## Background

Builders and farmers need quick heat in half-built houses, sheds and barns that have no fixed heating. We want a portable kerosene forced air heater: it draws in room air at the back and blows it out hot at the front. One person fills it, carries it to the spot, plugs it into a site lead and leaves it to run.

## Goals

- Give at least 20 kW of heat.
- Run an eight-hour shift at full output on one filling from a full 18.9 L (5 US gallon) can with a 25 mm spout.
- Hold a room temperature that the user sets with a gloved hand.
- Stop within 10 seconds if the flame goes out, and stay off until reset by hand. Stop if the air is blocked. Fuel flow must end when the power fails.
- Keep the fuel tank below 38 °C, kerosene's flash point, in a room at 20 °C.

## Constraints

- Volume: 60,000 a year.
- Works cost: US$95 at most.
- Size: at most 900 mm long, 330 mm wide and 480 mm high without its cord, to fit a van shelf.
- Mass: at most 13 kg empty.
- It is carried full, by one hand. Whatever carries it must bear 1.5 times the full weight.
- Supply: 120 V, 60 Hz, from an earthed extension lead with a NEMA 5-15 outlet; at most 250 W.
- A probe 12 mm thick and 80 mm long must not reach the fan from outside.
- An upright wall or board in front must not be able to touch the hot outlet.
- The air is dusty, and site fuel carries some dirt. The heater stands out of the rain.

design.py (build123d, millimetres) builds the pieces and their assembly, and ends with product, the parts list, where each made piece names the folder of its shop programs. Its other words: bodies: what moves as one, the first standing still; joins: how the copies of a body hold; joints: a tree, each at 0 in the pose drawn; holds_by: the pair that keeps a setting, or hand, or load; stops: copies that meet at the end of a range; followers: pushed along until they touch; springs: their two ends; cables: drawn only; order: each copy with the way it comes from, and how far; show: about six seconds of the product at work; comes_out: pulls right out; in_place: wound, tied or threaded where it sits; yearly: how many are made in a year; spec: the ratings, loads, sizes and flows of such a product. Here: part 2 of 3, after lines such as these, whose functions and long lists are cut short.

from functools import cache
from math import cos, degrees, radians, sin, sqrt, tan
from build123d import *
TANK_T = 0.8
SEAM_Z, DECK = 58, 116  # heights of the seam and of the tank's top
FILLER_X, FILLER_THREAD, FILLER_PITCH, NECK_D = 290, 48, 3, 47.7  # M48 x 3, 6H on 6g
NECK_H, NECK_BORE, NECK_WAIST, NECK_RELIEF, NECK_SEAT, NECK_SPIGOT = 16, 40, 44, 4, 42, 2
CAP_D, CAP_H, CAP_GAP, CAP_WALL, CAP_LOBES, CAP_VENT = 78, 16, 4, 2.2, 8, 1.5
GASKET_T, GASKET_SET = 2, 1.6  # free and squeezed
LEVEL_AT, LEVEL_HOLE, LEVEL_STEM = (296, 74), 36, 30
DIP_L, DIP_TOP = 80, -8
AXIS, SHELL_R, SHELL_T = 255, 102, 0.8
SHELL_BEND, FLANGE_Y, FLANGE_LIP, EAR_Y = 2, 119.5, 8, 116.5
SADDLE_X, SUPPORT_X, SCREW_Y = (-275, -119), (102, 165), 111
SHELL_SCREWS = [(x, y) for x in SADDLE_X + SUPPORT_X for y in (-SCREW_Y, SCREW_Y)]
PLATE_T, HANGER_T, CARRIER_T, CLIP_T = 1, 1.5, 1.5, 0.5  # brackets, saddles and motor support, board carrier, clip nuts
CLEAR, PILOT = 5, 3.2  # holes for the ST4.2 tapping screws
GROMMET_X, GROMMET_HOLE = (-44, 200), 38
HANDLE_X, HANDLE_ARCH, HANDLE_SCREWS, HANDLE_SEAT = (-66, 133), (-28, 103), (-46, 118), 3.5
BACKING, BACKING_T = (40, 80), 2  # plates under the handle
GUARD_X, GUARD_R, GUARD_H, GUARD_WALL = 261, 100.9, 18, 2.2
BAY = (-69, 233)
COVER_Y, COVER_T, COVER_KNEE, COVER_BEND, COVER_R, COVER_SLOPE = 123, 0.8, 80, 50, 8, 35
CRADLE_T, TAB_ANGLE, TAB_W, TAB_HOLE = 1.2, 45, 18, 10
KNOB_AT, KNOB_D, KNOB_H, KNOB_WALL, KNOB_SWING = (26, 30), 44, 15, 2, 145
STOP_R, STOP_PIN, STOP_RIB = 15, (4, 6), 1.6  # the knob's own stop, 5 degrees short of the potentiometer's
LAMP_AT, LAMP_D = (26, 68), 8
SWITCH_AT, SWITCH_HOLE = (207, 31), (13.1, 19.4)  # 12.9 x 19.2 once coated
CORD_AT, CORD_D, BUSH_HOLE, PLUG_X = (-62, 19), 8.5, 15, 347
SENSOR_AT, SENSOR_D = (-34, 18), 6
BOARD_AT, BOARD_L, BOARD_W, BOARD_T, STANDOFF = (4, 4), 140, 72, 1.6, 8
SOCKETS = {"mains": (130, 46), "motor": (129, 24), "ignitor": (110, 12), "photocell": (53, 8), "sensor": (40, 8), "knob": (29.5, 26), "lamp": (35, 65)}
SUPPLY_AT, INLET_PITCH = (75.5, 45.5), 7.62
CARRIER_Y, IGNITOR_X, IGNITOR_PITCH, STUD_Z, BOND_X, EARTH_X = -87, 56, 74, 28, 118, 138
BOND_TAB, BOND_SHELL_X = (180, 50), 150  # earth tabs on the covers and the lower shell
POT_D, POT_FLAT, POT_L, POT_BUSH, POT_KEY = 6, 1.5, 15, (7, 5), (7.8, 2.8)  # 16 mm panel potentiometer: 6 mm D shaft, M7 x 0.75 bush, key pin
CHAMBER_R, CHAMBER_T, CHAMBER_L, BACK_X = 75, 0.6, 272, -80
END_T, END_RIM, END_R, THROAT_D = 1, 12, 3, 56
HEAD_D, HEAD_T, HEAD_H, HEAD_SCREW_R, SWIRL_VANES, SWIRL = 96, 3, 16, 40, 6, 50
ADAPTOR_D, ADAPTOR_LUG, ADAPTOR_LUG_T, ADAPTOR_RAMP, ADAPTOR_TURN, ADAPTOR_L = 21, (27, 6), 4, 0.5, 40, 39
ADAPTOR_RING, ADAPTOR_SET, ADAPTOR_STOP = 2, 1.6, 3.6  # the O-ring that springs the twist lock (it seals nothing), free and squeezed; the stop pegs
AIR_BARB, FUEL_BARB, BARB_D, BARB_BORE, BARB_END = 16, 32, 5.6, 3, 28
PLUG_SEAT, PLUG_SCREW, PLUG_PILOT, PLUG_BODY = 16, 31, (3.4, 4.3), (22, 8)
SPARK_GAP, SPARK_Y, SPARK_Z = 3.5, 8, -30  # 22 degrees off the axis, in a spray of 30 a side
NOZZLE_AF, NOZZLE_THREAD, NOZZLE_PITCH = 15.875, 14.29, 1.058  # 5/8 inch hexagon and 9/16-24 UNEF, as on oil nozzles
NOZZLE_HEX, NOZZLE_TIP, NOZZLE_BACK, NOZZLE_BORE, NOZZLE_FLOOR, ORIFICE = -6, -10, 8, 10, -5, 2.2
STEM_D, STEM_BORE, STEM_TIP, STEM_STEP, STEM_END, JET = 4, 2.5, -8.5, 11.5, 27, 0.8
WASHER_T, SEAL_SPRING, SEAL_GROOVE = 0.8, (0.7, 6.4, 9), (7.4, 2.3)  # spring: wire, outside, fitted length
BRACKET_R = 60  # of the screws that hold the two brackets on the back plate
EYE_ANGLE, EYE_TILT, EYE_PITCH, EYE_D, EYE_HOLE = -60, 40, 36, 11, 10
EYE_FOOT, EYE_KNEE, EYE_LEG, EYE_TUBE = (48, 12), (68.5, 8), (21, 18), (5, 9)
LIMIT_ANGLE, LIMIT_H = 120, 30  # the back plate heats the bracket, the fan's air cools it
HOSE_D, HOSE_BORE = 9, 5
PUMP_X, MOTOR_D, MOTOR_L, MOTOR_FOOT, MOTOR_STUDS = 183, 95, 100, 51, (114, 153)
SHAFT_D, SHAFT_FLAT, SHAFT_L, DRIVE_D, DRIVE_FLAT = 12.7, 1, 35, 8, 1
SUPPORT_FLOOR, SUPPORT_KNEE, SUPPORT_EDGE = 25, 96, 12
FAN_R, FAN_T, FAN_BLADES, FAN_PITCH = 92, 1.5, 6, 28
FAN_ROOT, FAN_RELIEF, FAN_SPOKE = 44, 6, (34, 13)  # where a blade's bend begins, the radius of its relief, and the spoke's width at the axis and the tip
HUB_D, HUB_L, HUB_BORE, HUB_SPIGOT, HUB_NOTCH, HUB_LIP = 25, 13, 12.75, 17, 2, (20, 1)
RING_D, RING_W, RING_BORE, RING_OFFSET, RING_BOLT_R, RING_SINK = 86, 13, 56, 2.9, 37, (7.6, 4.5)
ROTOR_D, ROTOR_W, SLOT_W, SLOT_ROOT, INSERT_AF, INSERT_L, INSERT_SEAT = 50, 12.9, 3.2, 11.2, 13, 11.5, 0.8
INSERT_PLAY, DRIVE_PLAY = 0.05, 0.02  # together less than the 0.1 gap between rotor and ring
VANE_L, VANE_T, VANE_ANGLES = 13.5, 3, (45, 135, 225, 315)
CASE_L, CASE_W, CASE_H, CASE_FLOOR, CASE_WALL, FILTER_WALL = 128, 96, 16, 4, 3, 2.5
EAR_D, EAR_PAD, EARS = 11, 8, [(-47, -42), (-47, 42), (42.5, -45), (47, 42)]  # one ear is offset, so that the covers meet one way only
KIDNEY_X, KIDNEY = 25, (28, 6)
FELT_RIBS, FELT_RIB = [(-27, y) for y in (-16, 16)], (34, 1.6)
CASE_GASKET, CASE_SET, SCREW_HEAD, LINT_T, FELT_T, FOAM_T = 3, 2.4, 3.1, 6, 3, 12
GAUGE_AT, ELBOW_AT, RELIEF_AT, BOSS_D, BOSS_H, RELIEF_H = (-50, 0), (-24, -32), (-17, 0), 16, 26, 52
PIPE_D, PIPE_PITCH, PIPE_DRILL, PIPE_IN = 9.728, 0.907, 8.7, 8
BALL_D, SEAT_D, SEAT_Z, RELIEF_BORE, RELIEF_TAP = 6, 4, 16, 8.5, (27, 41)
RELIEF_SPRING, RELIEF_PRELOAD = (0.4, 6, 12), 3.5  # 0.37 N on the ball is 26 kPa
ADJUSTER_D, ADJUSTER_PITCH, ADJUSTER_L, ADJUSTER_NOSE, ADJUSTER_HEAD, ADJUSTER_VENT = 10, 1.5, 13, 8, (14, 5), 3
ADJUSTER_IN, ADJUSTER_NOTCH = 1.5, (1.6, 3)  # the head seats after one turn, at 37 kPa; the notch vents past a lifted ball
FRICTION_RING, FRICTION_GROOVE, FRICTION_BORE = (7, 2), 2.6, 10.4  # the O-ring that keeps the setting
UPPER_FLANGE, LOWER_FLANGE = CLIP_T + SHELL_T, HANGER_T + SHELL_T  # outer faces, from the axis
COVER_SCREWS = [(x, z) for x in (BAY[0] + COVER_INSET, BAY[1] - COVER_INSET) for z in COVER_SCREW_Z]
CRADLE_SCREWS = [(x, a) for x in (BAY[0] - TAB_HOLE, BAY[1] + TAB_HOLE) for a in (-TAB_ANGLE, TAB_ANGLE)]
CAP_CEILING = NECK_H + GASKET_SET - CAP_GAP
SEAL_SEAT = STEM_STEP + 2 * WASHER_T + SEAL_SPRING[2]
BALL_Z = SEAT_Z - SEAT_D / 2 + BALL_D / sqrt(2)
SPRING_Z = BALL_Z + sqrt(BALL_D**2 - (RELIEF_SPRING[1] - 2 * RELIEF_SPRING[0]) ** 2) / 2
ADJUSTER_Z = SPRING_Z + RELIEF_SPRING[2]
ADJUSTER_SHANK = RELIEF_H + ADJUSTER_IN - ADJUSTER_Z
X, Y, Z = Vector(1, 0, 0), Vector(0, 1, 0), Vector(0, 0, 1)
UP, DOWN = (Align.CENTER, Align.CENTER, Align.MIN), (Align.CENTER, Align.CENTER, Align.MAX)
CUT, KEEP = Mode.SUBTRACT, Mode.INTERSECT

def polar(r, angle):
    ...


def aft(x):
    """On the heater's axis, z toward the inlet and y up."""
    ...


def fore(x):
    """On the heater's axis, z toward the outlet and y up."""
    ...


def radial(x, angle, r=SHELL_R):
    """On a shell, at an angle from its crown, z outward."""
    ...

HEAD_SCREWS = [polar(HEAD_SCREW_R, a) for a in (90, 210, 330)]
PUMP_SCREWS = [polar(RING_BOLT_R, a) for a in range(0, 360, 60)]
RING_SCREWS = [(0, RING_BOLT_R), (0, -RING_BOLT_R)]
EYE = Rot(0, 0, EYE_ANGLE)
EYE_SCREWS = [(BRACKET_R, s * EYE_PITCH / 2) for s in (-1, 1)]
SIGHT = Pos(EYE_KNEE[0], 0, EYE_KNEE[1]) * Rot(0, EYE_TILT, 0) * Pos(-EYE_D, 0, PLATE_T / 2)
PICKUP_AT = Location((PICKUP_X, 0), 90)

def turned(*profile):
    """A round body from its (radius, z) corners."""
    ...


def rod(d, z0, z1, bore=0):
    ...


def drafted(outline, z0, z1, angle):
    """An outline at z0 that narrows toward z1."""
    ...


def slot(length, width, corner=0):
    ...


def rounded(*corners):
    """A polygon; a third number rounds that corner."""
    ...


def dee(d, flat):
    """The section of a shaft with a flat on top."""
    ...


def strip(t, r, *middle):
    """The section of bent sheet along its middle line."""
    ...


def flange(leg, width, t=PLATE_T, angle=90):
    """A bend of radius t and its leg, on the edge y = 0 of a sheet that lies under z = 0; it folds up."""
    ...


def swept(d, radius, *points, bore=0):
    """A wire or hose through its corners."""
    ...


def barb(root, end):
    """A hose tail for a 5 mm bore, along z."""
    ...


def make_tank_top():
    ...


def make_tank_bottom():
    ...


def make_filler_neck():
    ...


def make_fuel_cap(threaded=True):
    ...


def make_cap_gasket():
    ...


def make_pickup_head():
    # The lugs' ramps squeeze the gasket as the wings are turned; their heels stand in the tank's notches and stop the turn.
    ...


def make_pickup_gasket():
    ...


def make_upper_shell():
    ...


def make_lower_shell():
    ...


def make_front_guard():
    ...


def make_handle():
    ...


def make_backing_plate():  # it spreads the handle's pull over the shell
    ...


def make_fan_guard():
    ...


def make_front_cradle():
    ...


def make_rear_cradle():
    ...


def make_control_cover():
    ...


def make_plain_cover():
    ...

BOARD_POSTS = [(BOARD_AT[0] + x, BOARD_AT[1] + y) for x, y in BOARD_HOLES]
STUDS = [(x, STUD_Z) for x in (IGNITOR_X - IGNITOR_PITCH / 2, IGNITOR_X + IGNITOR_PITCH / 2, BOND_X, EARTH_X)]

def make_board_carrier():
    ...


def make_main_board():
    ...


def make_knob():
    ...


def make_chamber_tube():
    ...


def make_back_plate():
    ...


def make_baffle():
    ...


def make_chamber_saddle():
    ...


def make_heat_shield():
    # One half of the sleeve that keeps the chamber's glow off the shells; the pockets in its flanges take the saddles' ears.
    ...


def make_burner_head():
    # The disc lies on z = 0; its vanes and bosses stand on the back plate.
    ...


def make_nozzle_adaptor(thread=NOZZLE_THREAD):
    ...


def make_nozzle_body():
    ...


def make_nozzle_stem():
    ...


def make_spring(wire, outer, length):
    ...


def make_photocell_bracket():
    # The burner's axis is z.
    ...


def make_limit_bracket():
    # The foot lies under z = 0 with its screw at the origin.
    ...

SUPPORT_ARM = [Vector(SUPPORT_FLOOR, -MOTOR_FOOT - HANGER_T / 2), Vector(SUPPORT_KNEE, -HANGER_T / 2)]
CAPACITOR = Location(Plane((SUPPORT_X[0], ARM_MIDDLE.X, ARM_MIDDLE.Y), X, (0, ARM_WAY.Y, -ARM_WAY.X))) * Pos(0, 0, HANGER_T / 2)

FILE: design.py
def make_motor_support():
    half = [(v.X, v.Y) for v in SUPPORT_ARM] + [(EAR_Y, -HANGER_T / 2)]
    with BuildPart() as p:
        with BuildSketch(Plane.YZ.offset(SUPPORT_X[0] - SUPPORT_EDGE)):
            add(strip(HANGER_T, 2, *[(-y, z) for y, z in half[::-1]], *half))
        extrude(amount=SUPPORT_X[1] - SUPPORT_X[0] + 2 * SUPPORT_EDGE)
        fillet(p.edges().filter_by(Axis.Z).filter_by(lambda e: abs(e.center().Y) > SCREW_Y), 3)
        with BuildSketch():
            with Locations(*[(x, y) for x, y in SHELL_SCREWS if x in SUPPORT_X]):
                Circle(CLEAR / 2)
            with Locations(*[(x, 0) for x in MOTOR_STUDS]):
                Circle(6.6 / 2)
        extrude(amount=-SHELL_R, mode=CUT)
        with Locations(CAPACITOR):
            Cylinder(PILOT / 2, 4, mode=CUT)
    return p.part

def fan_bore():
    """The fan's hole; staking drives the hub into its notches."""
    with BuildSketch() as s:
        Circle(HUB_SPIGOT / 2)
        with PolarLocations(HUB_SPIGOT / 2, FAN_BLADES):
            Circle(HUB_NOTCH / 2)
    return s.sketch


def make_fan():
    # Each blade trails its spoke and is pitched toward the outlet, +z; the slot at its root ends in a round relief.
    root, tip = FAN_ROOT, FAN_R - 1
    half = (tip - root) / 2
    blade = rounded((half, 0), (-half, 0), (-half, 22, 12), (22 - half, 48, 10), (half, 22, 16))
    with BuildPart() as p:
        with BuildSketch():
            with PolarLocations(0, FAN_BLADES):
                add(rounded((0, 0), (tip, 0), (tip, FAN_SPOKE[1], 4), (0, FAN_SPOKE[0])))
            with PolarLocations(root - FAN_RELIEF, FAN_BLADES):
                Circle(FAN_RELIEF, mode=CUT)
            add(fan_bore(), mode=CUT)
        extrude(amount=-FAN_T)
        for k in range(FAN_BLADES):
            with Locations(Rot(0, 0, 360 * k / FAN_BLADES) * Pos(root + half, 0) * Rot(0, 0, 180)):
                add(flange(blade, 2 * half, FAN_T, FAN_PITCH))
    return p.part


def make_fan_hub(staked=True):
    # The fan lies under z = 0; the lip is staked over it.
    lip, high = HUB_LIP
    with BuildPart() as p:
        add(rod(HUB_D, -FAN_T - HUB_L, -FAN_T))
        if staked:
            with BuildSketch():
                add(fan_bore())
            extrude(amount=-FAN_T)
            add(rod(lip, 0, high))
        else:
            moved = high * (lip**2 - HUB_BORE**2) + FAN_T * FAN_BLADES * HUB_NOTCH**2 / 2
            add(rod(HUB_SPIGOT, -FAN_T, round(moved / (HUB_SPIGOT**2 - HUB_BORE**2), 2)))
        Cylinder(HUB_BORE / 2, 4 * HUB_L, mode=CUT)
        with Locations(Plane((0, 0, -FAN_T - HUB_L / 2), X, Y)):
            add(rod(6, 0, HUB_D), mode=CUT)  # M6 set screw
    return p.part


def make_pump_ring():
    with BuildPart() as p:
        with BuildSketch():
            Circle(RING_D / 2)
            with Locations((0, -RING_OFFSET)):
                Circle(RING_BORE / 2, mode=CUT)
            with Locations(*PUMP_SCREWS, *RING_SCREWS):
                Circle(4.5 / 2, mode=CUT)
        extrude(amount=RING_W)
        with Locations(*RING_SCREWS):
            add(rod(RING_SINK[0], RING_W - RING_SINK[1], RING_W), mode=CUT)
    return p.part


def make_pump_rotor():
    with BuildPart() as p:
        with BuildSketch():
            Circle(ROTOR_D / 2)
            RectangleRounded(INSERT_AF + INSERT_PLAY, INSERT_AF + INSERT_PLAY, 3, mode=CUT)
            with PolarLocations(SLOT_ROOT + 10, len(VANE_ANGLES)):
                SlotOverall(20, SLOT_W, mode=CUT)
        extrude(amount=ROTOR_W)
    return p.part


def make_pump_vane():
    # The tip's centre is at the origin.
    r = VANE_T / 2
    with BuildPart() as p:
        with BuildSketch():
            with Locations((r - VANE_L / 2, 0)):
                SlotOverall(VANE_L, VANE_T)
        extrude(amount=ROTOR_W)
    return p.part


def vane_reach(angle):
    """From the shaft to the centre of a vane's tip, when it touches the ring."""
    along = -RING_OFFSET * sin(radians(angle))
    return along + sqrt(((RING_BORE - VANE_T) / 2) ** 2 - RING_OFFSET**2 + along**2)


def make_drive_insert():
    with BuildPart() as p:
        add(drafted(slot(INSERT_AF, INSERT_AF, 3), 0, INSERT_L, 0.6))  # square and bore are both tightest at z = 0
        add(drafted(Rot(0, 0, -VANE_ANGLES[0]) * dee(DRIVE_D + DRIVE_PLAY, DRIVE_FLAT), 0, INSERT_L, -0.6), mode=CUT)
    return p.part


def case_outline():
    """The outline of the two pump covers."""
    with BuildSketch() as s:
        SlotOverall(CASE_L, CASE_W)
        with Locations(*EARS):
            Circle(EAR_D / 2)
        fillet(s.vertices().filter_by(lambda v: abs(v.X) > 20 and abs(v.Y) > 20), 5)
    return s.sketch


def case_room(side, wall):
    """The suction room (side 1) or the pressure room (side -1)."""
    with BuildSketch() as s:
        SlotOverall(CASE_L - 2 * wall, CASE_W - 2 * wall)
        with Locations((side * (wall / 2 + CASE_L / 2), 0)):
            Rectangle(CASE_L, CASE_L, mode=KEEP)
        fillet(s.vertices().filter_by(lambda v: abs(v.Y) > 20 and abs(abs(v.X) - (CASE_L - CASE_W) / 2) > 0.1), 3)
    return s.sketch


def make_pump_cover(tapped=True):
    with BuildPart() as p:
        add(drafted(case_outline(), 0, CASE_H, 1.5))
        for side in (-1, 1):
            add(drafted(case_room(side, CASE_WALL), CASE_H, CASE_FLOOR, 3), mode=CUT)
            with Locations(Location((side * KIDNEY_X, 0), 90)):
                add(drafted(slot(*KIDNEY), CASE_FLOOR, 0, 4), mode=CUT)
        floors = p.faces().filter_by(Plane.XY).group_by(Axis.Z)[1]
        fillet([e for f in floors for e in f.outer_wire().edges()], 1)
        with Locations(*PUMP_SCREWS):
            add(turned((0, 0), (2.25, 0), (2.5, CASE_FLOOR), (0, CASE_FLOOR)), mode=CUT)
        with Locations(*EARS):
            top = CASE_H + CASE_SET  # the pads stop the filter cover and locate the gasket
            add(turned((0, CASE_H), (EAR_PAD / 2, CASE_H), (EAR_PAD / 2 - 0.15, top), (0, top)))
            add(rod(4, 0, top) if tapped else turned((0, 0), (1.25, 0), (1.6, top), (0, top)), mode=CUT)
    return p.part


def filter_pad(side, wall, t):
    with BuildPart() as p:
        with BuildSketch():
            add(case_room(side, wall))
        extrude(amount=t)
    return p.part


def make_lint_filter():
    return filter_pad(-1, CASE_WALL, LINT_T)


def make_output_filter():
    return filter_pad(-1, CASE_WALL, FELT_T)


def make_intake_filter():
    return filter_pad(1, FILTER_WALL - 1, FOAM_T)  # larger than its pocket


def make_cover_gasket():
    # It seals the covers, parts suction from pressure, and laps over the output filter's edge.
    with BuildPart() as p:
        with BuildSketch():
            SlotOverall(CASE_L, CASE_W)
            for side in (-1, 1):
                add(case_room(side, CASE_WALL + 1.5), mode=CUT)
        extrude(amount=CASE_GASKET)
    return p.part


def make_filter_cover(tapped=True):
    ceiling = CASE_H - FILTER_WALL
    with BuildPart() as p:
        add(drafted(case_outline(), 0, CASE_H, 1))
        add(drafted(case_room(-1, FILTER_WALL), 0, ceiling, 1), mode=CUT)
        add(drafted(case_room(1, FILTER_WALL), CASE_H, FILTER_WALL, 1), mode=CUT)
        with BuildSketch():
            for x, length in ((11, 76), (22, 74), (33, 62), (44, 50), (54, 26)):
                with Locations((x, 0)):
                    SlotOverall(length, 7, rotation=90)
        extrude(amount=FILTER_WALL, mode=CUT)
        for at, top in ((GAUGE_AT, BOSS_H), (ELBOW_AT, BOSS_H), (RELIEF_AT, RELIEF_H)):
            with Locations(at):
                add(turned((0, CASE_H), (BOSS_D / 2, CASE_H), (BOSS_D / 2 - (top - CASE_H) / 60, top), (0, top)))
        with Locations(*FELT_RIBS):  # they back the output filter
            add(drafted(slot(*FELT_RIB), ceiling, 0, 0.6))
        with Locations(GAUGE_AT, ELBOW_AT):
            add(turned((0, ceiling), (PIPE_DRILL / 2 - 0.4, ceiling), (PIPE_DRILL / 2 - 0.2, BOSS_H), (0, BOSS_H)), mode=CUT)
            if tapped:
                add(rod(PIPE_DRILL, ceiling, CASE_H), mode=CUT)
                add(rod(PIPE_D, CASE_H, BOSS_H), mode=CUT)
        with Locations(RELIEF_AT):
            r, mouth, (_, top) = RELIEF_BORE / 2, FRICTION_BORE / 2, RELIEF_TAP
            add(turned((0, ceiling), (SEAT_D / 2, ceiling), (SEAT_D / 2, SEAT_Z), (r - 0.25, SEAT_Z + r - 0.25 - SEAT_D / 2), (r, top),
                       (mouth - 0.05, top), (mouth + 0.05, RELIEF_H - 1), (mouth + 0.5, RELIEF_H), (0, RELIEF_H)), mode=CUT)
            if tapped:
                add(rod(ADJUSTER_D, *RELIEF_TAP), mode=CUT)
        with Locations(*EARS):
            add(turned((0, 0), (2.25, 0), (2.45, CASE_H), (0, CASE_H)), mode=CUT)
    return p.part


def make_adjusting_screw(grooved=True):
    # The nose guides the spring and stops the ball; bore and notch vent. Thread and groove are cut after moulding
    (head, high), (wide, deep) = ADJUSTER_HEAD, ADJUSTER_NOTCH
    r, vent, top = ADJUSTER_D / 2, ADJUSTER_VENT / 2, ADJUSTER_SHANK + high
    with BuildPart() as p:
        add(turned((vent, -ADJUSTER_NOSE), (2.35, -ADJUSTER_NOSE), (2.5, 0), (r - 0.9, 0), (r - 0.12, 0.8), (r, ADJUSTER_L), (r + 0.08, ADJUSTER_SHANK),
                   (head / 2, ADJUSTER_SHANK), (head / 2 - 0.1, top), (vent + 0.4, top), (vent, deep - ADJUSTER_NOSE)))
        if grooved:
            add(rod(2 * ADJUSTER_D, ADJUSTER_L, ADJUSTER_L + FRICTION_GROOVE, FRICTION_RING[0]), mode=CUT)
        with Locations((0, 0, top)):
            Box(head, 1.4, 2.5, align=DOWN, mode=CUT)
        with Locations((0, 0, -ADJUSTER_NOSE)):
            Box(ADJUSTER_D, wide, deep, align=UP, mode=CUT)
    return p.part

# ---- Bought parts


def make_screw(d, length, head, high, socket=False):
    with BuildPart() as p:
        add(rod(head, 0, high))
        fillet(p.edges().group_by(Axis.Z)[-1], 0.3 if socket else high * 0.45)
        add(turned((0, 0), (d / 2, 0), (d / 2, 0.5 - length), (d / 2 - 0.5, -length), (0, -length)))
        with BuildSketch(Plane.XY.offset(high)):
            if socket:
                RegularPolygon(d * 0.375, 6, major_radius=False)
            else:
                Rectangle(d, 0.9)
                Rectangle(0.9, d)
        extrude(amount=-high * 0.6, mode=CUT)
    return p.part


def make_tapping_screw(length):
    return make_screw(4.2, length, 8, 3.5)


def make_nut(d, across, high):
    with BuildPart() as p:
        with BuildSketch():
            RegularPolygon(across / 2, 6, major_radius=False)
            Circle(d / 2, mode=CUT)
        extrude(amount=high)
    return p.part


def make_clip_nut(grip):
    # The upper leaf lies on z = 0, the fold is toward +x.
    with BuildPart() as p:
        with Locations((0.25, 0, -grip / 2)):
            Box(11.5, 12, grip + 2 * CLIP_T)
        with Locations((0, 0, -grip / 2)):
            Box(11, 12, grip, mode=CUT)
        add(rod(6, -grip - 3.5, -grip))
        add(rod(PILOT, -grip - 3.5, 0), mode=CUT)
        add(rod(CLEAR, 0, CLIP_T), mode=CUT)
    return p.part


def make_shell_grommet():
    # As it sits in the curved floor.
    with BuildPart() as p:
        add(rod(GROMMET_HOLE + 6, 0, 2 * SHELL_R, GROMMET_HOLE - 5))
        with Locations(Rot(0, 90, 0)):
            add(rod(2 * SHELL_R + 4, -30, 30, 2 * (SHELL_R - SHELL_T) - 4), mode=KEEP)
        with BuildPart(mode=CUT):
            with Locations(Rot(0, 90, 0)):
                add(rod(2 * SHELL_R, -30, 30, 2 * (SHELL_R - SHELL_T)))
            add(rod(GROMMET_HOLE, 0, 2 * SHELL_R), mode=CUT)
    return p.part


def bush(flange_d, high, hole, t, bore, tail=3):
    """A bush that snaps into sheet under z = 0."""
    return turned((bore / 2, high), (flange_d / 2 - 0.8, high), (flange_d / 2, high - 0.8), (flange_d / 2, 0), (hole / 2, 0), (hole / 2, -t),
                  (hole / 2 + 0.5, -t), (hole / 2 - 0.3, -t - tail), (bore / 2, -t - tail))


def dial(r, z, ticks, swing):
    """The ticks and needle of a gauge, sunk into its face."""
    with BuildPart() as p:
        with BuildSketch(Plane.XY.offset(z)):
            with PolarLocations(r - 2, ticks, 90 - swing / 2, swing, endpoint=True):
                Rectangle(3, 0.6)
            Polygon((-1, -3), (1, -3), (0, r - 5), align=None)
        extrude(amount=-0.3)
    return p.part


def make_fuel_gauge():
    with BuildPart() as p:
        add(rod(39, 3, 13))
        fillet(p.edges().group_by(Axis.Z)[-1], 1.5)
        add(dial(14, 13, 5, 120), mode=CUT)
        add(rod(LEVEL_STEM + 1.2, -8, 3))
        with GridLocations(22, 0, 2, 1):
            add(rod(3, -102, -8))
        add(rod(4, -102, -8))
        add(rod(26, -104, -102))
        add(rod(26, -100, -82))
    return p.part


def make_strainer():
    with BuildPart() as p:
        add(rod(11, -19, 0))
        add(barb(0, 13))
        add(rod(BARB_BORE, -17, 13), mode=CUT)
        with Locations((0, 0, -13)):
            Box(12, 3, 8, mode=CUT)
    return p.part


def make_motor():
    with BuildPart() as p:
        add(rod(MOTOR_D, -MOTOR_L, 0))
        fillet(p.edges().group_by(Axis.Z)[0], 10)
        with Locations((0, -MOTOR_FOOT + 5, sum(MOTOR_STUDS) / 2 - PUMP_X)):
            Box(36, 10, 64)
        with Locations(*[Plane((0, -MOTOR_FOOT, x - PUMP_X), X, -Y) for x in MOTOR_STUDS]):
            add(rod(6, 0, 11))
        add(turned((0, 0), (DRIVE_D / 2 + 0.05, 0), (DRIVE_D / 2 + 0.05, -8), (SHAFT_D / 2 + 0.05, -8), (SHAFT_D / 2 + 0.05, -MOTOR_L), (0, -MOTOR_L)), mode=CUT)
        with Locations(*PUMP_SCREWS, *RING_SCREWS):
            add(rod(4, -10, 0), mode=CUT)
    return p.part


def make_motor_shaft():
    with BuildPart() as p:
        add(rod(SHAFT_D, -MOTOR_L - SHAFT_L, -8))
        add(rod(DRIVE_D, -8, INSERT_SEAT + INSERT_L))
        with Locations((0, DRIVE_D - DRIVE_FLAT, INSERT_SEAT)):
            Box(DRIVE_D, DRIVE_D, INSERT_L, align=UP, mode=CUT)
        with Locations((0, SHAFT_D - SHAFT_FLAT, -MOTOR_L - SHAFT_L)):
            Box(SHAFT_D, SHAFT_D, 25, align=UP, mode=CUT)
    return p.part


def make_capacitor():
    with BuildPart() as p:
        with BuildSketch():
            with Locations((31, 0)):
                RectangleRounded(48, 32, 3)
        extrude(amount=22)
        with BuildSketch():
            RectangleRounded(16, 12, 2)
            Circle(CLEAR / 2, mode=CUT)
        extrude(amount=2.5)
        with Locations((58, -8, 11), (58, 8, 11)):
            Box(8, 4.8, 0.8)
    return p.part


def make_pressure_gauge():
    with BuildPart() as p:
        add(turned((0, -PIPE_IN), (PIPE_D / 2, -PIPE_IN), (PIPE_D / 2, 2), (6.5, 2), (6.5, 9), (20, 9), (20, 31), (18, 31), (18, 30), (0, 30)))
        add(dial(16, 30, 11, 270), mode=CUT)
        add(rod(2, -PIPE_IN, 4), mode=CUT)
    return p.part


def make_elbow():
    with BuildPart() as p:
        add(turned((0, -PIPE_IN), (PIPE_D / 2, -PIPE_IN), (PIPE_D / 2, 2), (6, 2), (6, 15), (0, 15)))
        with Locations(Plane((0, 0, 9), X, -Y)):
            add(barb(0, 22))
            add(rod(3.6, 0, 22), mode=CUT)
        add(rod(5, -PIPE_IN, 12), mode=CUT)
    return p.part


def make_spark_plug():
    with BuildPart() as p:
        with BuildSketch(Plane.XY.offset(-4)):
            with Locations((0, PLUG_SEAT + PLUG_BODY[1] / 2)):
                RectangleRounded(*PLUG_BODY, 2)
        extrude(amount=42)
        for s in (-1, 1):
            y, tip = PLUG_SEAT + PLUG_BODY[1] / 2, SPARK_GAP / 2 + 0.8
            add(swept(1.6, 3, (7 * s, y, 0), (7 * s, y, -14), (tip * s, SPARK_Y, SPARK_Z + 4), (tip * s, SPARK_Y, SPARK_Z)))
            with Locations((7 * s, y)):
                add(rod(4, 38, 48))
        with Locations(Plane((0, PLUG_SEAT, PLUG_SCREW), X, Y)):
            add(rod(4.6, 0, PLUG_BODY[1]), mode=CUT)
    return p.part


def make_earth_tab():
    with BuildPart() as p:
        with BuildSketch(Plane.XZ):
            add(strip(0.8, 0.8, (-9, 0.4), (0, 0.4), (0, 10)))
        extrude(amount=6.3 / 2, both=True)
    return p.part


def make_limit():
    with BuildPart() as p:
        add(turned((0, 7), (2, 7), (2, 0), (8, 0), (8, -12), (0, -12)))
        with GridLocations(10, 0, 2, 1):
            with Locations((0, 0, -12)):
                Box(0.8, 6.3, 8, align=DOWN)
    return p.part


def make_ignitor():
    with BuildPart() as p:
        with BuildSketch():
            SlotOverall(IGNITOR_PITCH + 12, 12)
            with GridLocations(IGNITOR_PITCH, 0, 2, 1):
                Circle(4.5 / 2, mode=CUT)
        extrude(amount=3)
        with BuildSketch():
            RectangleRounded(60, 36, 4)
        extrude(amount=28)
    return p.part


def make_potentiometer():
    # It bears on the panel at z = 0.
    with BuildPart() as p:
        add(rod(17, -9, 0))
        add(rod(POT_BUSH[0], 0, POT_BUSH[1]))
        add(rod(POT_D + 0.1, -4, POT_BUSH[1]), mode=CUT)
        with Locations((POT_KEY[0] - 1, 0)):
            Box(5, 4, 2, align=DOWN)
        with Locations((POT_KEY[0], 0)):
            add(rod(POT_KEY[1], 0, 2))
        with Locations((0, -9, -4)):
            Box(15, 10, 1.2)
    return p.part


def make_potentiometer_shaft():
    with BuildPart() as p:
        add(rod(POT_D, -4, POT_BUSH[1] + 0.5))
        with BuildSketch(Plane.XY.offset(POT_BUSH[1])):
            add(dee(POT_D, POT_FLAT))
        extrude(amount=POT_L - POT_BUSH[1])
    return p.part


def make_photocell():
    # The cell lies at the bottom of the boot's sight tube.
    with BuildPart() as p:
        add(bush(15, 14, EYE_D, PLATE_T, 0, 6))
        add(rod(EYE_TUBE[0], -10, EYE_TUBE[1]), mode=CUT)
    return p.part


def make_switch():
    with BuildPart() as p:
        Box(21, 15, 2, align=UP)
        Box(19, 12.7, 11, align=DOWN)
        with BuildSketch(Plane.XZ):
            Polygon((-8.3, 2), (8.3, 2), (8.3, 5), (0, 3.1), (-8.3, 2.6), align=None)
        extrude(amount=5, both=True)
        with Locations((-3.5, 0, -11), (3.5, 0, -11)):
            Box(0.8, 4.8, 6, align=DOWN)
    return p.part


def make_power_cord():
    plug = Plane((PLUG_X - BAY[1], 0, 0), X, -Y)
    with BuildPart() as p:
        with Locations(Rot(0, 90, 0)):
            add(rod(CORD_D, -16, plug.origin.X))
            add(turned((0, 86), (5.5, 86), (7, 100), (0, 100)))
            add(rod(14, 58, 61))
        with BuildSketch(plug.offset(-23)):
            add(rounded((-16, -13, 6), (6, -13, 10), (17, -5, 4), (17, 5, 4), (6, 13, 10), (-16, 13, 6)))
        extrude(amount=36)
        with BuildSketch(plug.offset(-26)):
            add(rounded((-17, -14, 6), (7, -14, 10), (24, -4, 3), (24, 4, 3), (7, 14, 10), (-17, 14, 6)))
        extrude(amount=3)
        add(swept(2.5, 5, (59.5, 5.5, 0), (59.5, 15, 0), (84, 15, 0), (plug.origin.X - 14.5, 24.5, 0)))
        with BuildSketch(plug.offset(13)):
            with Locations((-4, -6.35), (-4, 6.35)):
                Rectangle(6.35, 1.5)
        extrude(amount=16)
        with Locations(plug.location * Pos(7.9, 0)):
            add(rod(4.75, 13, 32))
    return p.part


# ---- Places

DECK_AT, CORE, FLIP = Pos(0, 0, DECK), Pos(0, 0, AXIS), Rot(180, 0, 0)
LOWER = CORE * FLIP
NEAR = Location(Plane((0, -COVER_Y, DECK), X, -Y))
FAR = Location(Plane((sum(BAY), COVER_Y, DECK), -X, Y))
REAR = Location(Plane((BAY[1], 0, DECK), Y, X))
CARRIER = Location(Plane((0, CARRIER_Y, DECK), X, -Y))
BOARD = CARRIER * Pos(*BOARD_AT, STANDOFF)
BOARD_TOP = CARRIER * Pos(0, 0, STANDOFF + BOARD_T)
IGNITOR = CARRIER * Pos(IGNITOR_X, STUD_Z) * FLIP
EARTH, BOND = (CARRIER * Pos(x, STUD_Z) * FLIP for x in (EARTH_X, BOND_X))
EARTH_TABS = [NEAR * Pos(*BOND_TAB, -COVER_T) * FLIP, FAR * Pos(sum(BAY) - BOND_TAB[0], BOND_TAB[1], -COVER_T) * FLIP, LOWER * radial(BOND_SHELL_X, 0)]
SWITCH = NEAR * Pos(*SWITCH_AT) * Rot(0, 0, 90)
CORD = Pos(BAY[1], CORD_AT[0], DECK + CORD_AT[1])
CAP = DECK_AT * Pos(FILLER_X, 0, CAP_GAP)
PICKUP = DECK_AT * PICKUP_AT
BACK = aft(BACK_X)
SHIELD = CORE * Pos(0, 0, -HANGER_T / 2)
HEAD = BACK * Pos(0, 0, HEAD_H)
NOZZLE = HEAD * Pos(0, 0, -ADAPTOR_LUG_T)
PHOTOCELL = BACK * EYE * SIGHT
LIMIT_FOOT = BACK * Pos(*polar(BRACKET_R, LIMIT_ANGLE), PLATE_T) * Rot(0, 0, LIMIT_ANGLE + 180)
LIMIT = LIMIT_FOOT * Location(Plane((0, 9 + PLATE_T, LIMIT_H), X, Y))
PUMP = aft(PUMP_X)
MOTOR_SEATS = [CORE * Pos(x, 0, -MOTOR_FOOT - HANGER_T) * FLIP for x in MOTOR_STUDS]
FAN = fore(PUMP_X - MOTOR_L - SHAFT_L + HUB_LIP[1])
ROTOR = PUMP * Pos(0, 0, (RING_W - ROTOR_W) / 2)
CASE = PUMP * Pos(0, 0, RING_W)
FILTER = CASE * Pos(0, 0, CASE_H + CASE_SET)
RELIEF = FILTER * Pos(*RELIEF_AT)
POT, LAMP = NEAR * Pos(*KNOB_AT, -COVER_T), NEAR * Pos(*LAMP_AT)
KNOB = POT * Pos(0, 0, POT_L - KNOB_H + KNOB_WALL)
ELBOW = FILTER * Pos(*ELBOW_AT, BOSS_H)
HANDLE = Pos(0, 0, AXIS + SHELL_R)


def point(place, x=0, y=0, z=0):
    return (place * Pos(x, y, z)).position


def make_air_hose():
    start, end, low = point(ELBOW, 0, -9, 9), point(NOZZLE, 0, 13 - BARB_END, AIR_BARB), DECK + 12
    return swept(HOSE_D, 14, start, (start.X, start.Y, AXIS - 74), (GROMMET_X[1], 6, AXIS - 74), (GROMMET_X[1], 6, low), (GROMMET_X[1] - 40, 36, low),
                 (end.X, 36, low), (end.X, 0, low), end, bore=HOSE_BORE)


def make_fuel_hose():
    return rod(HOSE_D, 7, AXIS - DECK + 13 - BARB_END, HOSE_BORE)


if __name__ == "__main__":
    screw, long_screw, ring_screw, clip = make_tapping_screw(9.5), make_tapping_screw(25), make_screw(4, 16, 7, 4, True), make_clip_nut(HANGER_T + SHELL_T)
    cradle_screw, handle_screw, pump_screw = (make_screw(4, length, 8, SCREW_HEAD) for length in (10, 16, 25))
    board_screw, small_nut, motor_nut = make_screw(3, 6, 5.6, 2.4), make_nut(4, 7, 5), make_nut(6, 10, 7)
    saddle, shield, vane, grommet, backing = make_chamber_saddle(), make_heat_shield(), make_pump_vane(), make_shell_grommet(), make_backing_plate()
    washer, standoff, stud, earth_tab = rod(9, 0, WASHER_T, 4.3), rod(4.2, 0, STANDOFF, 3), rod(4, 0, 12), make_earth_tab()
    assembly = Compound(children=[
        Pos(0, 0, SEAM_Z) * make_tank_top(),  # Tank top-1
        Pos(0, 0, SEAM_Z) * FLIP * make_tank_bottom(),  # Tank bottom-1
        DECK_AT * Pos(FILLER_X, 0) * make_filler_neck(),  # Filler neck-1
        CAP * make_fuel_cap(),  # Fuel cap-1
        CAP * Pos(0, 0, CAP_CEILING - GASKET_T) * make_cap_gasket(),  # Cap gasket-1
        DECK_AT * Pos(*LEVEL_AT) * bush(47, 3, LEVEL_HOLE, TANK_T, LEVEL_STEM),  # Gauge seal-1
        DECK_AT * Pos(*LEVEL_AT) * make_fuel_gauge(),  # Fuel gauge-1
        PICKUP * make_pickup_head(),  # Pickup head-1
        PICKUP * make_pickup_gasket(),  # Pickup gasket-1
        PICKUP * rod(HOSE_D, DIP_TOP - DIP_L, DIP_TOP, HOSE_BORE),  # Dip tube-1
        PICKUP * Pos(0, 0, DIP_TOP - DIP_L) * make_strainer(),  # Fuel strainer-1
        Location(Plane((BAY[0], 0, DECK), -Y, -X)) * make_front_cradle(),  # Front cradle-1
        REAR * make_rear_cradle(),  # Rear cradle-1
        CARRIER * make_board_carrier(),  # Board carrier-1
        *[CARRIER * Pos(*at) * standoff for at in BOARD_POSTS],  # Standoff
        *[CARRIER * Pos(*at, CARRIER_T) * FLIP * stud for at in STUDS],  # Stud
        BOARD * make_main_board(),  # Main board-1
        *[BOARD_TOP * Pos(*at) * board_screw for at in BOARD_POSTS],  # Board screw
        BOARD * Pos(*SUPPLY_AT, BOARD_T) * Box(34, 20, 15, align=UP),  # Power supply-1
        IGNITOR * make_ignitor(),  # Ignitor-1
        *[IGNITOR * Pos(s * IGNITOR_PITCH / 2, 0, 3) * small_nut for s in (-1, 1)],  # Nut
        EARTH * rod(9, 0, 1.6, 4.3),  # Earth terminal-1
        EARTH * Pos(0, 0, 1.6) * small_nut,  # Earth nut-1
        BOND * rod(9, 0, 4, 4.3),  # Bonding terminals-1
        BOND * Pos(0, 0, 4) * small_nut,  # Earth nut-2
        *[at * earth_tab for at in EARTH_TABS],  # Earth tab
        REAR * Pos(*CORD_AT) * bush(19, 4, BUSH_HOLE, CRADLE_T, CORD_D - 0.08, 7),  # Cord bushing-1
        CORD * make_power_cord(),  # Power cord-1
        REAR * Pos(*SENSOR_AT) * bush(8, 2, SENSOR_D, CRADLE_T, 0, 10),  # Room sensor-1
        NEAR * make_control_cover(),  # Control cover-1
        FAR * make_plain_cover(),  # Plain cover-1
        *[side * Pos(*at) * screw for side in (NEAR, FAR) for at in COVER_SCREWS],  # Cover screw
        SWITCH * make_switch(),  # Power switch-1
        LAMP * bush(LAMP_D + 2, 2, LAMP_D, COVER_T, 0, 11),  # Lamp-1
        POT * make_potentiometer(),  # Potentiometer-1
        POT * make_potentiometer_shaft(),  # Potentiometer shaft-1
        POT * Pos(0, 0, COVER_T) * make_nut(POT_BUSH[0], 10, 2),  # Potentiometer nut-1
        POT * Pos(0, STOP_R, COVER_T) * rod(STOP_PIN[0], 0, STOP_PIN[1]),  # Stop pin-1
        KNOB * make_knob(),  # Thermostat knob-1
        KNOB * rod(9, 4.5, 8.5, 8.2),  # Knob ring-1
        LOWER * make_lower_shell(),  # Lower shell-1
        *[LOWER * radial(x, a, SHELL_R + CRADLE_T) * cradle_screw for x, a in CRADLE_SCREWS],  # Cradle screw
        *[LOWER * radial(x, a, SHELL_R - SHELL_T - 0.06) * FLIP * small_nut for x, a in CRADLE_SCREWS],  # Cradle nut
        *[LOWER * Pos(x, 0) * grommet for x in GROMMET_X],  # Shell grommet
        LIMIT_FOOT * make_limit_bracket(),  # Limit bracket-1
        LIMIT_FOOT * screw,  # Limit screw-1
        LIMIT * make_limit(),  # Temperature limit-1
        LIMIT * Pos(0, 0, PLATE_T) * small_nut,  # Nut-3
        BACK * Pos(0, 0, END_RIM) * make_chamber_tube(),  # Chamber tube-1
        BACK * make_back_plate(),  # Back plate-1
        fore(BACK_X + 2 * END_RIM - CHAMBER_L) * make_baffle(),  # Baffle-1
        *[CORE * Pos(x, 0) * saddle for x in SADDLE_X],  # Chamber saddle
        *[at * shield for at in (SHIELD, SHIELD * FLIP)],  # Heat shield
        HEAD * make_burner_head(),  # Burner head-1
        *[HEAD * Pos(*at, HEAD_T) * long_screw for at in HEAD_SCREWS],  # Burner screw
        NOZZLE * make_nozzle_adaptor(),  # Nozzle adaptor-1
        HEAD * Pos(0, 0, HEAD_T + ADAPTOR_SET / 2) * Torus((ADAPTOR_D + ADAPTOR_RING) / 2, ADAPTOR_RING / 2),  # Adaptor O-ring-1
        NOZZLE * make_nozzle_body(),  # Nozzle body-1
        NOZZLE * make_nozzle_stem(),  # Nozzle stem-1
        *[NOZZLE * Pos(0, 0, z) * washer for z in (STEM_STEP, SEAL_SEAT - WASHER_T)],  # Seal washer

        NOZZLE * Pos(0, 0, STEM_STEP + WASHER_T) * make_spring(*SEAL_SPRING),  # Seal spring-1
        NOZZLE * Pos(0, 0, SEAL_SEAT + SEAL_GROOVE[1] / 2) * Torus(STEM_D / 2 + 1, 1),  # Nozzle O-ring-1
        NOZZLE * make_spark_plug(),  # Spark plug-1
        NOZZLE * Location(Plane((0, PLUG_SEAT + PLUG_BODY[1], PLUG_SCREW), X, Y)) * make_tapping_screw(19),  # Plug screw-1
        BACK * EYE * make_photocell_bracket(),
        *[BACK * EYE * Pos(*at, PLATE_T) * screw for at in EYE_SCREWS],  # Bracket screw
        PHOTOCELL * make_photocell(),
        CORE * make_motor_support(),  # Motor support-1
        PUMP * make_motor(),  # Motor-1
        PUMP * make_motor_shaft(),  # Motor shaft-1
        *[at * rod(18, 0, 1.6, 6.4) for at in MOTOR_SEATS],  # Motor washer
        *[at * Pos(0, 0, 1.6) * motor_nut for at in MOTOR_SEATS],  # Motor nut
        CORE * CAPACITOR * make_capacitor(),  # Capacitor-1
        CORE * CAPACITOR * Pos(0, 0, 2.5) * screw,  # Capacitor screw-1
        FAN * make_fan(),  # Fan-1
        FAN * make_fan_hub(),  # Fan hub-1
        FAN * Location(Plane((0, SHAFT_D / 2 - SHAFT_FLAT + 8, -FAN_T - HUB_L / 2), X, Y)) * rod(6, -8, 0),  # Fan set screw, thread lock-1
        PUMP * make_pump_ring(),  # Pump ring-1
        *[PUMP * Pos(*at, RING_W - RING_SINK[1]) * ring_screw for at in RING_SCREWS],  # Ring screw
        ROTOR * Rot(0, 0, VANE_ANGLES[0]) * make_pump_rotor(),  # Pump rotor-1
        PUMP * Pos(0, 0, INSERT_SEAT) * Rot(0, 0, VANE_ANGLES[0]) * make_drive_insert(),  # Drive insert-1
        *[ROTOR * Rot(0, 0, a) * Pos(vane_reach(a), 0) * vane for a in VANE_ANGLES],  # Pump vane
        CASE * make_pump_cover(),  # Pump cover-1
        *[CASE * Pos(*at, CASE_FLOOR) * pump_screw for at in PUMP_SCREWS],  # Pump screw
        CASE * Pos(0, 0, CASE_FLOOR + SCREW_HEAD) * make_lint_filter(),  # Lint filter-1
        CASE * Pos(0, 0, CASE_FLOOR + SCREW_HEAD + LINT_T) * make_output_filter(),  # Output filter-1
        CASE * Pos(0, 0, CASE_H) * make_cover_gasket(),  # Cover gasket-1
        FILTER * make_filter_cover(),  # Filter cover-1
        *[FILTER * Pos(*at, CASE_H) * pump_screw for at in EARS],  # Filter screw
        FILTER * Pos(0, 0, FILTER_WALL) * make_intake_filter(),  # Intake filter-1
        RELIEF * Pos(0, 0, BALL_Z) * Sphere(BALL_D / 2),  # Relief ball-1
        RELIEF * Pos(0, 0, SPRING_Z) * make_spring(*RELIEF_SPRING),  # Relief spring-1
        RELIEF * Pos(0, 0, ADJUSTER_Z) * make_adjusting_screw(),  # Adjusting screw-1
        RELIEF * Pos(0, 0, ADJUSTER_Z + ADJUSTER_L + FRICTION_GROOVE / 2) * Torus(sum(FRICTION_RING) / 2, FRICTION_RING[1] / 2),  # Adjuster O-ring-1
        FILTER * Pos(*GAUGE_AT, BOSS_H) * make_pressure_gauge(),  # Pressure gauge-1
        ELBOW * make_elbow(),  # Elbow-1
        make_air_hose(),  # Air hose-1
        PICKUP * make_fuel_hose(),  # Fuel hose-1
        *[CORE * Pos(x, y) * Rot(0, 0, 90 if y > 0 else -90) * clip for x, y in SHELL_SCREWS],  # Clip nut
        aft(GUARD_X) * make_fan_guard(),  # Fan guard-1
        CORE * make_upper_shell(),  # Upper shell-1
        *[CORE * Pos(x, y, UPPER_FLANGE) * screw for x, y in SHELL_SCREWS],  # Shell screw
        *[CORE * Pos(x, 0) * backing for x in HANDLE_SCREWS],  # Backing plate
        HANDLE * make_handle(),  # Handle-1
        *[HANDLE * Pos(x, 0, HANDLE_SEAT) * handle_screw for x in HANDLE_SCREWS],  # Handle screw
        *[HANDLE * Pos(x, 0, -SHELL_T - BACKING_T - 0.06) * FLIP * small_nut for x in HANDLE_SCREWS],  # Handle nut
        CORE * make_front_guard(),  # Front guard-1
    ])


# ---- The product


def made(folder, material, finish, **more):
    return {"folder": folder, "material": material, "finish": finish, **more}


def unit(name, finish, material, grams, **more):
    return {"bought": name, "finish": finish, "material": material, "grams": grams, **more}


def thread(male, d, pitch, start, end):
    return {"male": male, "d": d, "pitch": pitch, "from": start, "to": end}


def copies(name, count):
    return [f"{name}-{k + 1}" for k in range(count)]


def put(names, way, travel=60, **more):
    return {"put": names if isinstance(names, list) else [names], "from": way, "travel": travel, **more}


def first(name):
    return {"put": name if isinstance(name, list) else [name]}


def way(place):
    return place.z_axis.direction


def wire(colour, *points, d=2.4):
    """An insulated wire that is laid through points."""
    points = [Vector(p) for p in points]
    ahead = [(b - a).normalized() for a, b in zip(points[:1] + points, points[1:] + points[-1:])]
    return {"d": d, "finish": f"{colour} plastic", "through": [["frame", p, v] for p, v in zip(points, ahead)]}


def socket(name, side):
    """A pin of one of the board's connectors, and the point in front of it where its wire turns."""
    x, y = SOCKETS[name]
    x, y = (x, y + 2.5 * side) if name == "knob" else (x + side * (3.96 if x > SUPPLY_AT[0] else 1.25), y)
    return [point(BOARD, x, y, 15 if name == "knob" else 22), point(BOARD, x, y, BOARD_T + 6)]


def inlet(side):
    """The way round the carrier's rear end to a pin of the mains inlet, whose plug lies flat on the board."""
    pin = point(BOARD, SOCKETS["mains"][0], SOCKETS["mains"][1] + side * INLET_PITCH / 2, BOARD_T + 5)
    return [(166, -70, pin.Z - 12), (170, -92, pin.Z), (160, pin.Y, pin.Z), pin]


def through(k, x, y, rising=True):
    """The way through a grommet in the lower shell."""
    return [(GROMMET_X[k] + x, y, z) for z in (DECK + 24, DECK + 54)][:: 1 if rising else -1]


def round_rear(z):
    return [(165, -70, z), (160, -108, z)]


def round_front(z):
    return [(-18, -60, z), (-10, -112, z)]


CORD_END, MOTOR_LEAD = point(CORD, -16), [point(PUMP, *polar(MOTOR_D / 2, a), -4) for a in (-64, -58, -52, -40, -34)]
WIRES = [
    wire("black", CORD_END - Y * 2, (207, -75, 136), (207, -92, 141.5), point(SWITCH, -3.5, 0, -16)),
    wire("black", point(SWITCH, 3.5, 0, -16), (207, -90, 148.5), (170, -48, 140), (0, -40, 134), *through(0, 6, -11), (-28, -34, 192), (-36, -66, 250), point(LIMIT, 5, 0, -19)),
    wire("black", point(LIMIT, -5, 0, -19), (-42, -72, 250), (-36, -40, 190), *through(0, -6, -11, False), (0, -46, 130), (140, -52, 130), *inlet(1)),
    wire("white", CORD_END + Z * 2, (195, -64, 150), *inlet(-1)),
    wire("green", CORD_END + Y * 2, (170, -62, 137), point(EARTH, 4, 0, 0.8)),
    wire("green", point(BOND, 0, 4, 0.8), (130, -60, 124), (185, -15, 128), *through(1, -8, -8), MOTOR_LEAD[0]),
    wire("green", point(BOND, 0, -4, 1.6), (125, -72, 160), (172, -72, 172), (180, -95, 164), point(EARTH_TABS[0], z=9)),
    wire("green", point(BOND, -4, 0, 2.4), (112, -55, 138), (120, 30, 142), (165, 85, 150), point(EARTH_TABS[1], z=9)),
    wire("green", point(BOND, 4, 0, 3.2), (128, -50, 140), (146, -12, 134), point(EARTH_TABS[2], z=9)),
    wire("orange", MOTOR_LEAD[1], *through(1, 0, -10, False), (190, -35, 132), *round_rear(140), *socket("motor", -1)),
    wire("red", MOTOR_LEAD[2], *through(1, 7, -8, False), (196, -38, 135), *round_rear(145), *socket("motor", 1)),
    *[wire(colour, MOTOR_LEAD[3 + k], (186, 55 + 10 * k, 218 + 8 * k), point(CORE * CAPACITOR, 80, s, 11), point(CORE * CAPACITOR, 61, s, 11)) for k, (colour, s) in enumerate((("black", 8), ("white", -8)))],
    *[wire("red", point(IGNITOR, 30, 4 * s, 20), (110, -64, 142 - 4 * s), *round_rear(128 + 2 * s), *socket("ignitor", s)) for s in (-1, 1)],
    *[wire("black", point(IGNITOR, -30, 8 * s, 20), (5, -62, 142 - 8 * s), (-22, 9 * s - 8, 130), *through(0, 0, 8 * s), (-20, 22 * s, 215), (-2, 16 * s, 262), point(NOZZLE, 7 * s, 20, 47), d=5) for s in (-1, 1)],
    *[wire("blue", point(PHOTOCELL, 0, s, 13.5), (-42, 36 + s, 186), *through(0, 6 * s, 12, False), (-18, 12, 122), *round_front(124 + s), *socket("photocell", s), d=1.4) for s in (-1, 1)],
    *[wire("grey", point(REAR, SENSOR_AT[0] + s, SENSOR_AT[1], -10.5), (195, -45, 122), *round_rear(120 + s), *socket("sensor", s), d=1.4) for s in (-1, 1)],
    *[wire("yellow", point(POT, 5 * s, -13.5, -4), point(POT, 18 + 3 * s, -12, -5), point(POT, 26 + 2 * s, 2 * s + 4, -8), *socket("knob", s), d=1.4) for s in (-1, 0, 1)],
    *[wire("red", point(LAMP, s, 0, -11.5), point(LAMP, 14, 2 * s - 10, -16), point(LAMP, 50, 2 * s - 5, -8), *socket("lamp", s), d=1.4) for s in (-1, 1)],
]
PAINT, BLACK, STEEL, ZINC_SHEET = "#d8dadc paint", "#303234 plastic", "steel DC01", "galvanised steel DX51D"
VANES = copies("Pump vane", len(VANE_ANGLES))
TAPPING, LOCK_NUT = {"bought": "TAPPING 4.2x9.5"}, {"bought": "ISO10511 M4"}
CAP_LIFT = NECK_H - CAP_GAP
# The adjuster goes from its head's seat until its spring is all but slack; turned on, it comes right out
ADJUSTER_TURNS = [360 * mm / ADJUSTER_PITCH for mm in (-ADJUSTER_IN, RELIEF_PRELOAD - 0.3)]

product = {
    "name": "Portable kerosene forced air heater",
    "yearly": 60000,
    "pieces": {
        "Tank top": made("tank_top", STEEL, PAINT),
        "Tank bottom": made("tank_bottom", STEEL, PAINT),
        "Filler neck": made("filler_neck", "mild steel S235", PAINT, threads=[thread(True, FILLER_THREAD, FILLER_PITCH, [0, 0, NECK_H], [0, 0, NECK_RELIEF])]),
        "Fuel cap": made("fuel_cap", "PA6", BLACK, threads=[thread(False, FILLER_THREAD, FILLER_PITCH, [0, 0, 0], [0, 0, CAP_CEILING - NECK_RELIEF])]),
        "Cap gasket": made("cap_gasket", "rubber NBR", "black rubber"),
        "Pickup head": made("pickup_head", "acetal (POM)", "white plastic"),
        "Pickup gasket": made("pickup_gasket", "rubber NBR", "black rubber"),
        "Front cradle": made("front_cradle", STEEL, PAINT),
        "Rear cradle": made("rear_cradle", STEEL, PAINT),
        "Board carrier": made("board_carrier", STEEL, PAINT),
        "Main board": made("main_board", "FR4", "green plastic"),
        "Control cover": made("control_cover", STEEL, PAINT),
        "Plain cover": made("plain_cover", STEEL, PAINT),
        "Thermostat knob": made("thermostat_knob", "ABS V0", BLACK),
        "Lower shell": made("lower_shell", STEEL, PAINT),
        "Upper shell": made("upper_shell", STEEL, PAINT),
        "Front guard": made("front_guard", "spring steel", "zinc steel", flexible=True),
        "Handle": made("handle", "PA6-GF30", BLACK),
        "Backing plate": made("backing_plate", ZINC_SHEET, "zinc steel"),
        "Fan guard": made("fan_guard", "PP-GF30", BLACK),
        "Chamber tube": made("chamber_tube", "stainless steel 430", "stainless steel"),
        "Back plate": made("back_plate", "stainless steel 430", "stainless steel"),
        "Baffle": made("baffle", "stainless steel 430", "stainless steel"),
        "Chamber saddle": made("chamber_saddle", "stainless steel 430", "stainless steel"),
        "Heat shield": made("heat_shield", "stainless steel 430", "stainless steel"),
        "Burner head": made("burner_head", "aluminium A380", "aluminium"),
        "Nozzle adaptor": made("nozzle_adaptor", "PPS-GF40", BLACK, threads=[thread(False, NOZZLE_THREAD, NOZZLE_PITCH, [0, 0, 0], [0, 0, NOZZLE_BACK + 2])]),
        "Nozzle body": made("nozzle_body", "brass C360", "brass", threads=[thread(True, NOZZLE_THREAD, NOZZLE_PITCH, [0, 0, NOZZLE_BACK], [0, 0, 2])]),
        "Nozzle stem": made("nozzle_stem", "brass C360", "brass"),
        "Seal spring": made("seal_spring", "stainless steel 304", "stainless steel"),
        "Photocell bracket": made("photocell_bracket", ZINC_SHEET, "zinc steel"),
        "Limit bracket": made("limit_bracket", ZINC_SHEET, "zinc steel"),
        "Motor support": made("motor_support", ZINC_SHEET, "zinc steel"),
        "Fan": made("fan", "aluminium 5052-H32", "aluminium"),
        "Fan hub": made("fan_hub", "mild steel S235", "zinc steel", set=True),
        "Pump ring": made("pump_ring", "sintered steel", "steel"),
        "Pump rotor": made("pump_rotor", "bakelite", "dark grey plastic"),
        "Drive insert": made("drive_insert", "acetal (POM)", "white plastic"),
        "Pump cover": made("pump_cover", "aluminium A380", "aluminium"),
        "Lint filter": made("lint_filter", "felt", "white felt"),
        "Output filter": made("output_filter", "felt", "white felt"),
        "Cover gasket": made("cover_gasket", "rubber NBR", "black rubber"),
        "Intake filter": made("intake_filter", "foam", "grey foam"),
        "Filter cover": made("filter_cover", "PA6-GF30", BLACK, threads=[thread(False, ADJUSTER_D, ADJUSTER_PITCH, [*RELIEF_AT, RELIEF_TAP[1]], [*RELIEF_AT, RELIEF_TAP[0]]),
                             *[thread(False, PIPE_D, PIPE_PITCH, [*at, BOSS_H], [*at, CASE_H]) for at in (GAUGE_AT, ELBOW_AT)]]),
        "Relief spring": made("relief_spring", "stainless steel 304", "stainless steel"),
        "Adjusting screw": made("adjusting_screw", "acetal (POM)", "white plastic", threads=[thread(True, ADJUSTER_D, ADJUSTER_PITCH, [0, 0, 0], [0, 0, ADJUSTER_L])]),
        "Cover screw": TAPPING, "Limit screw": TAPPING, "Bracket screw": TAPPING, "Capacitor screw": TAPPING,
        "Shell screw": TAPPING, "Cradle screw": {"bought": "ISO7045 M4x10"}, "Handle screw": {"bought": "ISO7045 M4x16"},
        "Plug screw": {"bought": "TAPPING 4.2x19"}, "Burner screw": {"bought": "TAPPING 4.2x25"},
        "Pump screw": {"bought": "ISO7045 M4x25"}, "Filter screw": {"bought": "ISO7045 M4x25"}, "Ring screw": {"bought": "ISO4762 M4x16"},
        "Board screw": {"bought": "ISO7045 M3x6"}, "Standoff": {"bought": "STANDOFF M3x8"}, "Stud": {"bought": "STUD M4x12"},
        "Nut": LOCK_NUT, "Earth nut": LOCK_NUT, "Handle nut": LOCK_NUT, "Cradle nut": LOCK_NUT, "Motor nut": {"bought": "ISO7040 M6"},
        "Fan set screw, thread lock": {"bought": "ISO4026 M6x8"}, "Seal washer": {"bought": "ISO7089 M4"}, "Relief ball": {"bought": "BALL 6"},
        "Nozzle O-ring": {"bought": "ORING 4x2", "material": "rubber FKM"}, "Adjuster O-ring": {"bought": "ORING 7x2", "material": "rubber NBR"},
        "Adaptor O-ring": {"bought": "ORING 21x2", "material": "rubber FKM"}, "Power switch": {"bought": "SWITCH rocker"},
        "Pump vane": unit("carbon-graphite vane for dry-running pumps, 13.5 x 12.9 x 3", "dark grey plastic", "graphite", 0.9),
        "Stop pin": unit("weld pin ISO 13918 UT 4 x 6", PAINT, "mild steel S235", 0.6),
        "Clip nut": unit("U clip nut for ST4.2, 2.3 mm grip", "blackened steel", "spring steel", 1.5, flexible=True),
        "Motor washer": unit("large washer ISO 7093 M6", "zinc steel", "mild steel S235", 2.8),
        "Knob ring": unit("knob compression ring for an 8.3 mm hub", "blackened steel", "spring steel", 0.3, flexible=True),
        "Earth terminal": unit("M4 ring terminal with a tooth washer", "tin", "brass C260", 0.7),
        "Bonding terminals": unit("four M4 ring terminals with a tooth washer", "tin", "brass C260", 1.7),
        "Earth tab": unit("6.3 mm weld tab", "nickel", "steel DC01", 0.7),
        "Gauge seal": unit("NBR tank grommet 30 x 36", "black rubber", "rubber NBR", 5),
        "Shell grommet": unit("NBR grommet 33 x 38", "black rubber", "rubber NBR", 4),
        "Fuel gauge": unit("float fuel gauge, 30 mm stem, 105 deep", "white plastic", "acetal (POM)", 25),
        "Fuel strainer": unit("nylon mesh fuel strainer with a barb for 5 mm hose", "white plastic", "PA6", 2),
        "Air hose": unit("NBR hose 5 x 9", "black rubber", "rubber NBR", 28, flexible=True, tube=HOSE_D),
        "Fuel hose": unit("NBR fuel hose 5 x 9", "black rubber", "rubber NBR", 6, flexible=True, tube=HOSE_D),
        "Dip tube": unit("NBR fuel hose 5 x 9", "black rubber", "rubber NBR", 4, flexible=True, tube=HOSE_D),
